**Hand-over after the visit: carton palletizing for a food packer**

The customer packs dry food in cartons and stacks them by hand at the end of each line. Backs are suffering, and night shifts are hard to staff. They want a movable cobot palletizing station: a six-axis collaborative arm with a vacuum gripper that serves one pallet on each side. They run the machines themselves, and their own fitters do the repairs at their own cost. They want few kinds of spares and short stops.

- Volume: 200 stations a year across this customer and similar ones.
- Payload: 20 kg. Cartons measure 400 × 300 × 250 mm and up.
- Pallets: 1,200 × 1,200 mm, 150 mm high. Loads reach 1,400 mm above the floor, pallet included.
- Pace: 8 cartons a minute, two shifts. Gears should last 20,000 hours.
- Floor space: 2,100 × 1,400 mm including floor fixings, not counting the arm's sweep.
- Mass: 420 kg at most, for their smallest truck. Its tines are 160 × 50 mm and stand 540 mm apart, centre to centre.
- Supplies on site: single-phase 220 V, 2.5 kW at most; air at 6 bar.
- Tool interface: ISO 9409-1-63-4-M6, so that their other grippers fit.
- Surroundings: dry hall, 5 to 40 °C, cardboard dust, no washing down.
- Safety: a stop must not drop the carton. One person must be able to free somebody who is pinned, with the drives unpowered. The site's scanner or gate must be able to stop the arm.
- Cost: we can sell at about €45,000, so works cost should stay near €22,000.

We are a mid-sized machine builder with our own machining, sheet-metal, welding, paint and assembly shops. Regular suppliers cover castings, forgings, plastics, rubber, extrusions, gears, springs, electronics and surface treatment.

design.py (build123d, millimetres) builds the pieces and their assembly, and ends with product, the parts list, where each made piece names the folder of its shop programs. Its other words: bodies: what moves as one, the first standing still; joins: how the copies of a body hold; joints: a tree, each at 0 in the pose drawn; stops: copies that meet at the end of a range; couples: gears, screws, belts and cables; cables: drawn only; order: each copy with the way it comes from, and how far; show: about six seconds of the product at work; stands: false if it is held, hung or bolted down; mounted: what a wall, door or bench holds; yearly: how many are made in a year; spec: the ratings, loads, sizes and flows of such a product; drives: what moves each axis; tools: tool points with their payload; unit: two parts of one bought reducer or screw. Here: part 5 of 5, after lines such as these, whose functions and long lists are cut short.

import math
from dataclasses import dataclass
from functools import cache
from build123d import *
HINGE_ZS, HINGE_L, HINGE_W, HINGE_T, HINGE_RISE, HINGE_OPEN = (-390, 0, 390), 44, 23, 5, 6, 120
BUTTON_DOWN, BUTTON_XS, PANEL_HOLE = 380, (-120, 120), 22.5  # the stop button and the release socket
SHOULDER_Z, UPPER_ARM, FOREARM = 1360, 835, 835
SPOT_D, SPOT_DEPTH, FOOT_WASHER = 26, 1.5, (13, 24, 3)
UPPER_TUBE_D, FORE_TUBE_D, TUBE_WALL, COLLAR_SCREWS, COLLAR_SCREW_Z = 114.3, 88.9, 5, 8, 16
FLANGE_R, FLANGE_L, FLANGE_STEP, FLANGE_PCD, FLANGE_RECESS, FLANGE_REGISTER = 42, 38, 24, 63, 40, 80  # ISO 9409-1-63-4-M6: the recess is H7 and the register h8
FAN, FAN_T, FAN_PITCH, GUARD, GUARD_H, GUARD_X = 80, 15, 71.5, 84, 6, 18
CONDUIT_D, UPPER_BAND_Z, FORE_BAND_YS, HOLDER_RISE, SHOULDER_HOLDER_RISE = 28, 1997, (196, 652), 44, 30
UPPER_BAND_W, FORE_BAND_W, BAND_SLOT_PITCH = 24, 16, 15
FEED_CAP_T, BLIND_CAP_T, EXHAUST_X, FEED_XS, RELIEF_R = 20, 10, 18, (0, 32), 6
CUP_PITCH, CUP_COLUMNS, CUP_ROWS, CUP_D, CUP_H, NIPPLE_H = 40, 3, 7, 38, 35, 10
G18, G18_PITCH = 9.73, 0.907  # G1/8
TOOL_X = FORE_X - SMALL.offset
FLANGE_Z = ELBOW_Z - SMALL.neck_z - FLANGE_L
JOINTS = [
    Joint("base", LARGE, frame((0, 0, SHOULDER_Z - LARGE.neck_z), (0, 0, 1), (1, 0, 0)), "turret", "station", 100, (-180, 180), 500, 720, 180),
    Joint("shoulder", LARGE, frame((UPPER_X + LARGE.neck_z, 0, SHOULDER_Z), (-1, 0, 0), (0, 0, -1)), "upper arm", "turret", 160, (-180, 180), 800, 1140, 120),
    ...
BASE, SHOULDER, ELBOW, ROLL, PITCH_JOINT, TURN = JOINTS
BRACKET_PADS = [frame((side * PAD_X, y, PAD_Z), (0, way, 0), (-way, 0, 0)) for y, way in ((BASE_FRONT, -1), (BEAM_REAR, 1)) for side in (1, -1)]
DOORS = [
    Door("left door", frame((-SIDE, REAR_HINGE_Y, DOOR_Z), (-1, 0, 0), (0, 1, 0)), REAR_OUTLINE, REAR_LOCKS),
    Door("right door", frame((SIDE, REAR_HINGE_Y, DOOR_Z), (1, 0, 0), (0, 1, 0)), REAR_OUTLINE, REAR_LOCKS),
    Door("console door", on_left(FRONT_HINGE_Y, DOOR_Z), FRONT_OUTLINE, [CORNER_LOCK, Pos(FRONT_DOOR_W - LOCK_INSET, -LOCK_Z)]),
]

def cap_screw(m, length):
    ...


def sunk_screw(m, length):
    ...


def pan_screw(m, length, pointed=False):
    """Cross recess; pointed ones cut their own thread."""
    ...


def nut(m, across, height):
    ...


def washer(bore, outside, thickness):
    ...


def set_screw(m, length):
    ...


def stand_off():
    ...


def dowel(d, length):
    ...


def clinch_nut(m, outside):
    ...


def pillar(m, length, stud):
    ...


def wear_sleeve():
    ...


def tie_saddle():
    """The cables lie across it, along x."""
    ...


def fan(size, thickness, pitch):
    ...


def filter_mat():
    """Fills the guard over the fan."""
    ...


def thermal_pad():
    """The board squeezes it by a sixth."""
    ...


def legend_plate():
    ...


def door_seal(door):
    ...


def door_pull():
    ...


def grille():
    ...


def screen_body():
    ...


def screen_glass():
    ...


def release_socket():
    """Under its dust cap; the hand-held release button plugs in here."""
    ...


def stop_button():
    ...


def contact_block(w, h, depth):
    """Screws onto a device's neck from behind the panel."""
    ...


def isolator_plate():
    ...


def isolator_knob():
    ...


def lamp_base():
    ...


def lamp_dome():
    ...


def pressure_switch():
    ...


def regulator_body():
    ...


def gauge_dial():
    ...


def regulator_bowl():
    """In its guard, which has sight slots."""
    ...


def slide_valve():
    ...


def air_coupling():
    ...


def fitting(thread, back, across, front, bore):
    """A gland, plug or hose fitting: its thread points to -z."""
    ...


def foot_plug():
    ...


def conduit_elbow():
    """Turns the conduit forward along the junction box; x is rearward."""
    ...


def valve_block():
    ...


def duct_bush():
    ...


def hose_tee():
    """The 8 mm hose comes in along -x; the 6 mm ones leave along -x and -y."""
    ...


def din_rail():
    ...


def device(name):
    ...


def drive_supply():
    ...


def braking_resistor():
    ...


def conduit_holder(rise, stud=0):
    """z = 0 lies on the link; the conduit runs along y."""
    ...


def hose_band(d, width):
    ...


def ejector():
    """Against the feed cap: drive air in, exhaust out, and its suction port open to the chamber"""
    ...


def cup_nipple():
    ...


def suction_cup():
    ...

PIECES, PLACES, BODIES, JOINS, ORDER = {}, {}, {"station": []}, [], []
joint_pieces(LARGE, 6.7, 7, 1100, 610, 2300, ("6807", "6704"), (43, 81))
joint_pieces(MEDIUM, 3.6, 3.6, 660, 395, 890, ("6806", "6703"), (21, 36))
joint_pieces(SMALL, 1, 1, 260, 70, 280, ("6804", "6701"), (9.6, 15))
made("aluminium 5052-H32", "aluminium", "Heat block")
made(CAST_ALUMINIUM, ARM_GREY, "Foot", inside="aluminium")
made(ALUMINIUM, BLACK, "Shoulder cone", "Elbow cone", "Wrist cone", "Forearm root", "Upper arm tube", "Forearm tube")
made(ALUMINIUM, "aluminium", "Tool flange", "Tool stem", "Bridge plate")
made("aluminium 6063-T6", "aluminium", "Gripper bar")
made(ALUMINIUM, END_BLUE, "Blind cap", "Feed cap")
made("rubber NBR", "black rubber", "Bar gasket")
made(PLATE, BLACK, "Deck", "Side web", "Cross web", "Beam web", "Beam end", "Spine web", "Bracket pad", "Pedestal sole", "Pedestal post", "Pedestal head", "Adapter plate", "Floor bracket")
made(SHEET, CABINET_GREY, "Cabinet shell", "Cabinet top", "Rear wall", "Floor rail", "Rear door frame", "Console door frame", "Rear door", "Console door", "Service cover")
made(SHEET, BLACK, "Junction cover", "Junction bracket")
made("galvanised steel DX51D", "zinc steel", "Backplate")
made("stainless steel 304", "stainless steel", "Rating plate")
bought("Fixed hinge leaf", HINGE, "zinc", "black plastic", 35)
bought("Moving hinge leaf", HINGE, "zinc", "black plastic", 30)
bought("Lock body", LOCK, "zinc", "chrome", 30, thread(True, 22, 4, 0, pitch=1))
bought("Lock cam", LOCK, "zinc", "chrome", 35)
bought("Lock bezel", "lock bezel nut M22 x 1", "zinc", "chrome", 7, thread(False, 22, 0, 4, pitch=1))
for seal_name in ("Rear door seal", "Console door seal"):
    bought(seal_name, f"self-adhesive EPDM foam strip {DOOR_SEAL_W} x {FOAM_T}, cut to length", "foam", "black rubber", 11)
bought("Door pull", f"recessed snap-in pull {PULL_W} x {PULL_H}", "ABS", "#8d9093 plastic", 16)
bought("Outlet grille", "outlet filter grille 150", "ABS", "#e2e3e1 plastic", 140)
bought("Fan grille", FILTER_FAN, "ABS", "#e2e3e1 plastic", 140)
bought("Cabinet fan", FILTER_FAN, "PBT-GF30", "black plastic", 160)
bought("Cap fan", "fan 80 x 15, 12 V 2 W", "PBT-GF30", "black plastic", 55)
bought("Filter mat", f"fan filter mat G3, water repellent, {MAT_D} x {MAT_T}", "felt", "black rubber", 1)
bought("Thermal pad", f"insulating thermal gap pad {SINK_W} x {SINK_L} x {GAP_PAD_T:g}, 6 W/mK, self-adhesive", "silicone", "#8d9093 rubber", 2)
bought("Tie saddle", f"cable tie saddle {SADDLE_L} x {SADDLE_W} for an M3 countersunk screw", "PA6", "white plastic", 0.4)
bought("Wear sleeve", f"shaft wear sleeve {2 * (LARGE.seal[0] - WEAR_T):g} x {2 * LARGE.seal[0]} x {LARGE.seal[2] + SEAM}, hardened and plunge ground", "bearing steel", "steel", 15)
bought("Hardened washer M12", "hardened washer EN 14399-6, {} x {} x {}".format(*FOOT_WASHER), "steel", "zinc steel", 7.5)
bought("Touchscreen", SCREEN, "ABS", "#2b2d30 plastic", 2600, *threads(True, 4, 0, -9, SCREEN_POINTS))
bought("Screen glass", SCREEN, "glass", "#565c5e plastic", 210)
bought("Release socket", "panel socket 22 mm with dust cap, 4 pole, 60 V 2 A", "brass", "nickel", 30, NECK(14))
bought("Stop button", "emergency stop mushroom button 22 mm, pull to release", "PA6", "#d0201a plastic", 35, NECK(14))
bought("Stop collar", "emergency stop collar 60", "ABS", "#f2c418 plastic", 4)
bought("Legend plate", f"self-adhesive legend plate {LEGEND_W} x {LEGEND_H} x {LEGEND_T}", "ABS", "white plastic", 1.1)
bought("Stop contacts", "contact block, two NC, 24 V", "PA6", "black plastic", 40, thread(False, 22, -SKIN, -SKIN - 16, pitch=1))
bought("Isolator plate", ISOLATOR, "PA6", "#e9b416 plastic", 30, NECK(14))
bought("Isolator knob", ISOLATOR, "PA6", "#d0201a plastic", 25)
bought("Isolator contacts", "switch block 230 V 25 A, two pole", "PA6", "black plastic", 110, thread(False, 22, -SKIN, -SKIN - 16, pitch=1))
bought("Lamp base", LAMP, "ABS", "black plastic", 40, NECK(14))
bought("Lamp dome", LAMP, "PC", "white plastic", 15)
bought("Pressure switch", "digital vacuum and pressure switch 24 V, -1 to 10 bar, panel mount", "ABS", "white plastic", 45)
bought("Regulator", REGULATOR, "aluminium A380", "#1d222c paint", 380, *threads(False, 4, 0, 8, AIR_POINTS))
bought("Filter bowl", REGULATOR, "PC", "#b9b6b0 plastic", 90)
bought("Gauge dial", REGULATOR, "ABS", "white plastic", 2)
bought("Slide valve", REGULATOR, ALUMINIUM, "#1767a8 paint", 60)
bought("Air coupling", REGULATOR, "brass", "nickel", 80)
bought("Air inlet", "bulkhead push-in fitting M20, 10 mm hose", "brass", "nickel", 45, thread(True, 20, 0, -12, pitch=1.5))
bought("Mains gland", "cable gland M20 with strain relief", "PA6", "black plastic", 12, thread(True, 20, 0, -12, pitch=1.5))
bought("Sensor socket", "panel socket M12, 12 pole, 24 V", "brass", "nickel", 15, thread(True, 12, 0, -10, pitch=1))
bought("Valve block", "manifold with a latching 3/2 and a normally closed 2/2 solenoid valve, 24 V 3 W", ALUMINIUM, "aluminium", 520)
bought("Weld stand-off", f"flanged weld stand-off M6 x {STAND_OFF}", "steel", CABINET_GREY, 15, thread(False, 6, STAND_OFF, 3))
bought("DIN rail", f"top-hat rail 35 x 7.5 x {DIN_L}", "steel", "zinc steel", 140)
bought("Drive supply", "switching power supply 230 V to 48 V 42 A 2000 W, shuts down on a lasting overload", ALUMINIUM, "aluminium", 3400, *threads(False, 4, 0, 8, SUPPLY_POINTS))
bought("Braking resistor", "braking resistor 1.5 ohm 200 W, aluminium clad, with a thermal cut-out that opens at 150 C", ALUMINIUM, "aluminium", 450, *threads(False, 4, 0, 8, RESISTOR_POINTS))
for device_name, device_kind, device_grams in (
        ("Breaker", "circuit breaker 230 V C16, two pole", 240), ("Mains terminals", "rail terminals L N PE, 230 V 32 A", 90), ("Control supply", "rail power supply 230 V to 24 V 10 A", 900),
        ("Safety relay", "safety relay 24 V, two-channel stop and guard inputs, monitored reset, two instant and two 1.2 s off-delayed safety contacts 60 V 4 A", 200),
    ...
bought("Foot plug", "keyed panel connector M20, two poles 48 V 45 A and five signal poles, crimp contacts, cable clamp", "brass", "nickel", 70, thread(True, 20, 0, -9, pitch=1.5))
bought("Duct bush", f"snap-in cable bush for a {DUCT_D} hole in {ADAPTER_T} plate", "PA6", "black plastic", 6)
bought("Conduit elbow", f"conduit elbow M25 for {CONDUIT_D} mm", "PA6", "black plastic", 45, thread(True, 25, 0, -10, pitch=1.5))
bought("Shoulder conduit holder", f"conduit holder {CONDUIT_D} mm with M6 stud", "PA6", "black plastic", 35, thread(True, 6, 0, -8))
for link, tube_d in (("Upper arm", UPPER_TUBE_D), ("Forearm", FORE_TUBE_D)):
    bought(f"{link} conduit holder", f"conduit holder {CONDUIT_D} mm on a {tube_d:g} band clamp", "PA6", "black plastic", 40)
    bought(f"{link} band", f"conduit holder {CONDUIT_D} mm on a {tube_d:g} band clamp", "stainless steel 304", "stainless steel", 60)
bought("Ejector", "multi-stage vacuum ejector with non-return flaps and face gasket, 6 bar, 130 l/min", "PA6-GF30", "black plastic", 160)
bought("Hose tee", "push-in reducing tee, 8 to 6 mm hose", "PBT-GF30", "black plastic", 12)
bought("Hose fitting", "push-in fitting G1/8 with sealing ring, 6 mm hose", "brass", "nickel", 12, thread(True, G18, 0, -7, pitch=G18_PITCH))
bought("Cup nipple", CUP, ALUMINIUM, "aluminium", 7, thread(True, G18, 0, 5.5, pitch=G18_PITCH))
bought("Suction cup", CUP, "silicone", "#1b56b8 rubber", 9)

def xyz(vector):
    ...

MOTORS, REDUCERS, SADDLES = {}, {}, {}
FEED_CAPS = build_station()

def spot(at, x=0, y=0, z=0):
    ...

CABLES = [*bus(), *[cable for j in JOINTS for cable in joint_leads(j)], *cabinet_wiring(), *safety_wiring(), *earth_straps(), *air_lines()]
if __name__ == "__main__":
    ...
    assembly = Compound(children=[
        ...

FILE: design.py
        *[at * door_seal(DOORS[2]) for at in PLACES["Console door seal"]],  # Console door seal
        *[at * door_pull() for at in PLACES["Door pull"]],  # Door pull
        *[at * grille() for at in PLACES["Outlet grille"]],  # Outlet grille
        *[at * grille() for at in PLACES["Fan grille"]],  # Fan grille
        *[at * fan(120, 25, 105) for at in PLACES["Cabinet fan"]],  # Cabinet fan
        *[at * fan(FAN, FAN_T, FAN_PITCH) for at in PLACES["Cap fan"]],  # Cap fan
        *[at * filter_mat() for at in PLACES["Filter mat"]],  # Filter mat
        *[at * thermal_pad() for at in PLACES["Thermal pad"]],  # Thermal pad
        *[at * tie_saddle() for at in PLACES["Tie saddle"]],  # Tie saddle
        *[at * wear_sleeve() for at in PLACES["Wear sleeve"]],  # Wear sleeve
        *[at * washer(*FOOT_WASHER) for at in PLACES["Hardened washer M12"]],  # Hardened washer M12
        *[at * screen_body() for at in PLACES["Touchscreen"]],  # Touchscreen
        *[at * screen_glass() for at in PLACES["Screen glass"]],  # Screen glass
        *[at * release_socket() for at in PLACES["Release socket"]],  # Release socket
        *[at * stop_button() for at in PLACES["Stop button"]],  # Stop button
        *[at * washer(PANEL_HOLE, 60, 1.5) for at in PLACES["Stop collar"]],  # Stop collar
        *[at * legend_plate() for at in PLACES["Legend plate"]],  # Legend plate
        *[at * contact_block(30, 40, 36) for at in PLACES["Stop contacts"]],  # Stop contacts
        *[at * isolator_plate() for at in PLACES["Isolator plate"]],  # Isolator plate
        *[at * isolator_knob() for at in PLACES["Isolator knob"]],  # Isolator knob
        *[at * contact_block(50, 50, 50) for at in PLACES["Isolator contacts"]],  # Isolator contacts
        *[at * lamp_base() for at in PLACES["Lamp base"]],  # Lamp base
        *[at * lamp_dome() for at in PLACES["Lamp dome"]],  # Lamp dome
        *[at * pressure_switch() for at in PLACES["Pressure switch"]],  # Pressure switch
        *[at * regulator_body() for at in PLACES["Regulator"]],  # Regulator
        *[at * regulator_bowl() for at in PLACES["Filter bowl"]],  # Filter bowl
        *[at * slide_valve() for at in PLACES["Slide valve"]],  # Slide valve
        *[at * gauge_dial() for at in PLACES["Gauge dial"]],  # Gauge dial
        *[at * air_coupling() for at in PLACES["Air coupling"]],  # Air coupling
        *[at * fitting(20, 12, 24, 16, 10) for at in PLACES["Air inlet"]],  # Air inlet
        *[at * fitting(20, 12, 24, 26, 10) for at in PLACES["Mains gland"]],  # Mains gland
        *[at * fitting(12, 10, 15, 14, 0) for at in PLACES["Sensor socket"]],  # Sensor socket
        *[at * valve_block() for at in PLACES["Valve block"]],  # Valve block
        *[at * stand_off() for at in PLACES["Weld stand-off"]],  # Weld stand-off
        *[at * din_rail() for at in PLACES["DIN rail"]],  # DIN rail
        *[at * drive_supply() for at in PLACES["Drive supply"]],  # Drive supply
        *[at * braking_resistor() for at in PLACES["Braking resistor"]],  # Braking resistor
        *[at * device("Breaker") for at in PLACES["Breaker"]],  # Breaker
        *[at * device("Mains terminals") for at in PLACES["Mains terminals"]],  # Mains terminals
        *[at * device("Control supply") for at in PLACES["Control supply"]],  # Control supply
        *[at * device("Safety relay") for at in PLACES["Safety relay"]],  # Safety relay
        *[at * device("Contactor") for at in PLACES["Contactor"]],  # Contactor
        *[at * device("Second contactor") for at in PLACES["Second contactor"]],  # Second contactor
        *[at * device("Brake chopper") for at in PLACES["Brake chopper"]],  # Brake chopper
        *[at * device("Motion controller") for at in PLACES["Motion controller"]],  # Motion controller
        *[at * device("PLC") for at in PLACES["PLC"]],  # PLC
        *[at * device("Bus terminals") for at in PLACES["Bus terminals"]],  # Bus terminals
        *[at * device("Bus breaker") for at in PLACES["Bus breaker"]],  # Bus breaker
        *[at * device("Logic breaker") for at in PLACES["Logic breaker"]],  # Logic breaker
        *[at * device("Release key switch") for at in PLACES["Release key switch"]],  # Release key switch
        *[at * foot_plug() for at in PLACES["Foot plug"]],  # Foot plug
        *[at * duct_bush() for at in PLACES["Duct bush"]],  # Duct bush
        *[at * conduit_elbow() for at in PLACES["Conduit elbow"]],  # Conduit elbow
        *[at * conduit_holder(SHOULDER_HOLDER_RISE, 8) for at in PLACES["Shoulder conduit holder"]],  # Shoulder conduit holder
        *[at * conduit_holder(HOLDER_RISE) for at in PLACES["Upper arm conduit holder"]],  # Upper arm conduit holder
        *[at * hose_band(UPPER_TUBE_D, UPPER_BAND_W) for at in PLACES["Upper arm band"]],  # Upper arm band
        *[at * conduit_holder(HOLDER_RISE) for at in PLACES["Forearm conduit holder"]],  # Forearm conduit holder
        *[at * hose_band(FORE_TUBE_D, FORE_BAND_W) for at in PLACES["Forearm band"]],  # Forearm band
        *[at * ejector() for at in PLACES["Ejector"]],  # Ejector
        *[at * hose_tee() for at in PLACES["Hose tee"]],  # Hose tee
        *[at * fitting(G18, 7, 13, 18, 6) for at in PLACES["Hose fitting"]],  # Hose fitting
        *[at * cup_nipple() for at in PLACES["Cup nipple"]],  # Cup nipple
        *[at * suction_cup() for at in PLACES["Suction cup"]],  # Suction cup
        *[at * nut(22, 26, 4) for at in PLACES["Lock nut M22"]],  # Lock nut M22
        *[at * nut(20, 24, 4) for at in PLACES["Lock nut M20"]],  # Lock nut M20
        *[at * nut(12, 15, 3) for at in PLACES["Lock nut M12"]],  # Lock nut M12
        *[at * pillar(4, 35, 16) for at in PLACES["Pillar M4x35"]],  # Pillar M4x35
        *[at * pillar(3, 30, 6) for at in PLACES["Pillar M3x30"]],  # Pillar M3x30
        *[at * pillar(3, 45, 6) for at in PLACES["Pillar M3x45"]],  # Pillar M3x45
        *[at * pillar(3, 28, 12) for at in PLACES["Pillar M3x28"]],  # Pillar M3x28
        *[at * pillar(4, 6, 10) for at in PLACES["Pillar M4x6"]],  # Pillar M4x6
        *[at * pillar(3, 6, 9) for at in PLACES["Pillar M3x6"]],  # Pillar M3x6
        *[at * pillar(3, 18, 6) for at in PLACES["Pillar M3x18"]],  # Pillar M3x18
        *[at * nut(25, 29, 4) for at in PLACES["Lock nut M25"]],  # Lock nut M25
        *[at * cap_screw(3, 6) for at in PLACES["Cap screw M3x6"]],  # Cap screw M3x6
        *[at * cap_screw(3, 8) for at in PLACES["Cap screw M3x8"]],  # Cap screw M3x8
        *[at * cap_screw(3, 16) for at in PLACES["Cap screw M3x16"]],  # Cap screw M3x16
        *[at * cap_screw(3, 30) for at in PLACES["Cap screw M3x30"]],  # Cap screw M3x30
        *[at * cap_screw(4, 6) for at in PLACES["Cap screw M4x6"]],  # Cap screw M4x6
        *[at * cap_screw(4, 8) for at in PLACES["Cap screw M4x8"]],  # Cap screw M4x8
        *[at * cap_screw(4, 20) for at in PLACES["Cap screw M4x20"]],  # Cap screw M4x20
        *[at * cap_screw(4, 30) for at in PLACES["Cap screw M4x30"]],  # Cap screw M4x30
        *[at * cap_screw(5, 10) for at in PLACES["Cap screw M5x10"]],  # Cap screw M5x10
        *[at * cap_screw(5, 25) for at in PLACES["Cap screw M5x25"]],  # Cap screw M5x25
        *[at * cap_screw(5, 35) for at in PLACES["Cap screw M5x35"]],  # Cap screw M5x35
        *[at * cap_screw(5, 45) for at in PLACES["Cap screw M5x45"]],  # Cap screw M5x45
        *[at * cap_screw(6, 12) for at in PLACES["Cap screw M6x12"]],  # Cap screw M6x12
        *[at * cap_screw(6, 20) for at in PLACES["Cap screw M6x20"]],  # Cap screw M6x20
        *[at * cap_screw(6, 25) for at in PLACES["Cap screw M6x25"]],  # Cap screw M6x25
        *[at * cap_screw(6, 30) for at in PLACES["Cap screw M6x30"]],  # Cap screw M6x30
        *[at * cap_screw(8, 12) for at in PLACES["Cap screw M8x12"]],  # Cap screw M8x12
        *[at * cap_screw(8, 50) for at in PLACES["Cap screw M8x50"]],  # Cap screw M8x50
        *[at * cap_screw(8, 60) for at in PLACES["Cap screw M8x60"]],  # Cap screw M8x60
        *[at * cap_screw(10, 25) for at in PLACES["Cap screw M10x25"]],  # Cap screw M10x25
        *[at * cap_screw(4, 16) for at in PLACES["Plated screw M4x16"]],  # Plated screw M4x16
        *[at * cap_screw(4, 20) for at in PLACES["Plated screw M4x20"]],  # Plated screw M4x20
        *[at * cap_screw(12, 20) for at in PLACES["Plated screw M12x20"]],  # Plated screw M12x20
        *[at * cap_screw(12, 50) for at in PLACES["Cap screw M12x50"]],  # Cap screw M12x50
        *[at * cap_screw(12, 65) for at in PLACES["Cap screw M12x65"]],  # Cap screw M12x65
        *[at * clinch_nut(4, 7.9) for at in PLACES["Clinch nut M4"]],  # Clinch nut M4
        *[at * clinch_nut(5, 8.7) for at in PLACES["Clinch nut M5"]],  # Clinch nut M5
        *[at * sunk_screw(3, 8) for at in PLACES["Countersunk screw M3x8"]],  # Countersunk screw M3x8
        *[at * sunk_screw(4, 12) for at in PLACES["Countersunk screw M4x12"]],  # Countersunk screw M4x12
        *[at * sunk_screw(5, 10) for at in PLACES["Countersunk screw M5x10"]],  # Countersunk screw M5x10
        *[at * sunk_screw(5, 10) for at in PLACES["Hinge screw M5x10"]],  # Hinge screw M5x10
        *[at * sunk_screw(5, 12) for at in PLACES["Countersunk screw M5x12"]],  # Countersunk screw M5x12
        *[at * sunk_screw(5, 16) for at in PLACES["Countersunk screw M5x16"]],  # Countersunk screw M5x16
        *[at * sunk_screw(6, 20) for at in PLACES["Countersunk screw M6x20"]],  # Countersunk screw M6x20
        *[at * dowel(3, 8) for at in PLACES["Dowel 3x8"]],  # Dowel 3x8
        *[at * dowel(4, 10) for at in PLACES["Dowel 4x10"]],  # Dowel 4x10
        *[at * dowel(5, 12) for at in PLACES["Dowel 5x12"]],  # Dowel 5x12
        *[at * dowel(6, 16) for at in PLACES["Dowel 6x16"]],  # Dowel 6x16
        *[at * dowel(8, 40) for at in PLACES["Dowel 8x40"]],  # Dowel 8x40
        *[at * nut(3, 5.5, 2.4) for at in PLACES["Nut M3"]],  # Nut M3
        *[at * nut(4, 7, 3.2) for at in PLACES["Nut M4"]],  # Nut M4
        *[at * nut(6, 10, 5.2) for at in PLACES["Nut M6"]],  # Nut M6
        *[at * pan_screw(4, 6) for at in PLACES["Pan screw M4x6"]],  # Pan screw M4x6
        *[at * pan_screw(4, 8) for at in PLACES["Pan screw M4x8"]],  # Pan screw M4x8
        *[at * set_screw(6, 6) for at in PLACES["Set screw M6x6"]],  # Set screw M6x6
        *[at * pan_screw(2.9, 6.5, pointed=True) for at in PLACES["Tapping screw 2.9x6.5"]],  # Tapping screw 2.9x6.5
        *[at * pan_screw(3.9, 22, pointed=True) for at in PLACES["Tapping screw 3.9x22"]],  # Tapping screw 3.9x22
        *[at * washer(13, 24, 2.5) for at in PLACES["Washer M12"]],  # Washer M12
    ])


def hinge(name, on, moves, at, way, **more):
    return {"name": name, "type": "hinge", "on": on, "moves": moves, "at": xyz(at.position), "axis": xyz((at * Pos(*way)).position - at.position), **more}


def housing_moves(j):
    return j in (BASE, SHOULDER)


def pose(seconds, base, shoulder, elbow, turn=0, roll=0, tip=0):
    """The tool hangs plumb unless it is tipped."""
    return {"move": {"base": base, "shoulder": shoulder, "elbow": elbow, "roll": roll, "pitch": shoulder + elbow + tip, "turn": turn}, "seconds": seconds}


product = {
    "name": "Cobot palletizing station",
    "yearly": 200,
    "pieces": PIECES,
    "bodies": BODIES,
    "joins": JOINS,
    "joints": [
        # The axes' own ranges; within them the controller fences the arm off from the cabinet and from itself.
        *[hinge(j.name, *((j.output, j.carrier) if housing_moves(j) else (j.carrier, j.output)), j.at, (0, 0, 1), range=list(j.span)) for j in JOINTS],
        *[hinge(f"{j.name} rotor", j.carrier, f"{j.name} rotor", j.at, (0, 0, 1)) for j in JOINTS],
        *[hinge(door.name, "station", door.name, door.at * Pos(0, 0, HINGE_RISE), (0, -1, 0), range=[0, HINGE_OPEN], holds_by="hand", after={f"{door.name} lock {k}": 90 for k in (1, 2)}) for door in DOORS],
        *[hinge(f"{door.name} lock {k + 1}", door.name, f"{door.name} lock {k + 1}", door.at * lock, (0, 0, 1), range=[0, 90], holds_by=[f"Lock cam-{2 * n + k + 1}", f"Lock body-{2 * n + k + 1}"])
          for n, door in enumerate(DOORS) for k, lock in enumerate(door.locks)],
    ],
    "stops": [{"joint": door.name, "at": HINGE_OPEN, "between": [f"Moving hinge leaf-{3 * n + 1}", f"Fixed hinge leaf-{3 * n + 1}"]} for n, door in enumerate(DOORS)],
    "couples": [{"follows": f"{j.name} rotor", "drive": j.name, "ratio": j.ratio if housing_moves(j) else -j.ratio, "between": REDUCERS[j], "unit": True} for j in JOINTS],
    # Motor x ratio x 0.75, or the reducer's limits for average and repeated peak torque if those are lower. Top speed and full torque do not come together: the controller keeps
    #   the six axes within the supply's 2 kW, which lifts 20 kg at full stretch at 100 degrees a second. A 20 kg carton under the gripper, on a level forearm, asks 280 N m of the elbow,
    #   which works between rated and peak as it speeds up; over a carton's cycle it averages 230 N m at 360 rpm of its motor, which its reducer bears for 25,000 hours.
    #   The payload is rated at the flange: under the gripper a full carton hangs plumb, and the controller holds its sideways acceleration to 5 m/s2 (60 N m at the wrist).
    "drives": [{"joint": j.name, "by": MOTORS[j], "rated": j.rated, "peak": j.peak, "speed": j.speed, "brake": True} for j in JOINTS],
    "tools": [{"on": "Tool flange-1", "at": [TOOL_X, FOREARM, FLANGE_Z], "payload_kg": 20}],
    # Mains, 220 V 12 A: cord > gland > mains terminals > isolator > breaker C16 > both supplies. Earth: rail terminal (backplate), both supplies' minus, the stud on the
    #   welded shell, and from there deck, pedestal and each door. Cables of 3 mm and more in the cabinet hold all cores of their circuit, and earth where it is mains
    # 48 V 42 A, drive supply: > bus breaker B25 > contactor > second contactor > bus terminals (brake chopper, resistor) > foot plug > the boards' bridges, joint to
    #   joint on AWG 10 and 12 in board terminals, and from the roll's board through a 10 A fuse on AWG 16 to the wrist. The breaker holds 28 A for good and 42 A for the
    #   seconds of a lift, and the supply can trip it. Each bridge takes its motor (three phases: 45, 23 or 7.5 A rms, peaks of 65, 33 or 11 A), and trips at 1.35 x the peak.
    # Heat: a large bridge loses up to 26 W and a medium one 7 W, through pad, heat block, carrier and pillars into the motor's case (3.5 K/W) and into the air; the large
    #   ones' fans draw air in through the guard's mat and drive it out under the housing's swell. Thermistors on each bridge and in each winding (two blue wires)
    #   lower the current from 85 and 110 C on, and stop the axis 15 K higher.
    # LOGIC, 48 V 0.2 A: bus breaker > logic breaker C2 > bus terminals > foot plug > blue five-core (3 A contacts) > each board's 3.3 V: controller, CAN and both encoders
    #   (black). It stays on in a stop. CAN runs in the same cable from the motion controller to the last joint, and is terminated at both.
    # ENABLE A, 48 V 0.9 A, and ENABLE B: logic breaker > one delayed contact of the safety relay each > the coil of one contactor each, and > bus terminals > foot plug >
    #   five-core > each board. There B switches A through to the brake (grey, low-side switch) and to the 12 V of the gate drivers and the fan, so that either channel alone stops the arm.
    # 24 V 10 A, control supply: motion controller, PLC, safety relay, touchscreen, cabinet fan. PLC inputs: vacuum switch, and the
    #   button box's start button and the carton sensor on the sensor socket; outputs: two lamps, suction and blow-off valves.
    # Stop button, or the site's scanner or gate in series with the button box's stop on the sensor socket, two channels each, or the braking resistor's cut-out > safety relay: a stop of category 1. Its instant
    #   contacts tell the motion controller, which ramps down along the path at 5 m/s2 (1.1 s at most) and shuts the brakes at a standstill. After 1.2 s the delayed contacts open
    #   both ENABLE channels, and with them both contactors. The latching valve keeps the carton. The relay closes again only on the reset button, and only if both contactors'
    #   mirror contacts show them open: a channel that is bridged or shorted to LOGIC holds its contactor in, and is found at the next stop.
    # Release: the key switch in the cabinet takes both contactors' coils off, feeds ENABLE B, and arms the hand button on the release socket, which feeds ENABLE A while it is held down.
    #   With the bus still cut, the drive that is chosen on the screen shorts its windings and lifts its brake, so that one person can push that axis away, against the motor's damping.
    # Air, 6 bar, from the site's hose: slide valve > regulator > valves. Suction: latching 3/2 > red hose > tee > feed caps > ejectors. Blow-off: 2/2 > blue hose >
    #   tee > the bars' chambers; while that valve is shut, the blue hose brings the chambers' vacuum back to the switch, which watches the ejectors. The check valves of bare cups
    #   keep the vacuum too, so the controller tells a carton from none by its weight, from the currents of shoulder and elbow, at the lift and all along the way.
    "cables": CABLES,
    "order": ORDER,
    "show": [
        pose(1.2, 0, 30, 25),
        pose(0.8, 0, 10, 10),
        pose(1.8, -100, 20, 10, turn=-90),
        pose(0.8, -100, 45, 35, turn=-90),
        pose(0.8, -100, 10, 10, turn=-90),
        pose(1.0, 0, 0, 0, turn=0, roll=25, tip=-20),
        pose(1.2, 90, 30, 25, turn=90),
        pose(1.2, 0, 0, 0),
    ],
    "stands": False,
    "mounted": [f"Floor bracket-{k + 1}" for k in range(len(BRACKET_PADS))],  # by the site's M12 floor anchors
    "spec": {"grams": 370000, "volts": 220, "watts": 2500, "mates": [["Tool flange-1", f"PCD {FLANGE_PCD}"]],
             "flows": [{"of": "air", "in": xyz(spot(PLACES["Cup nipple"][0], z=-NIPPLE_H)), "out": xyz(spot(FEED_CAPS[0], EXHAUST_X, 0, FEED_CAP_T - 2)), "bore": 3}]},
}
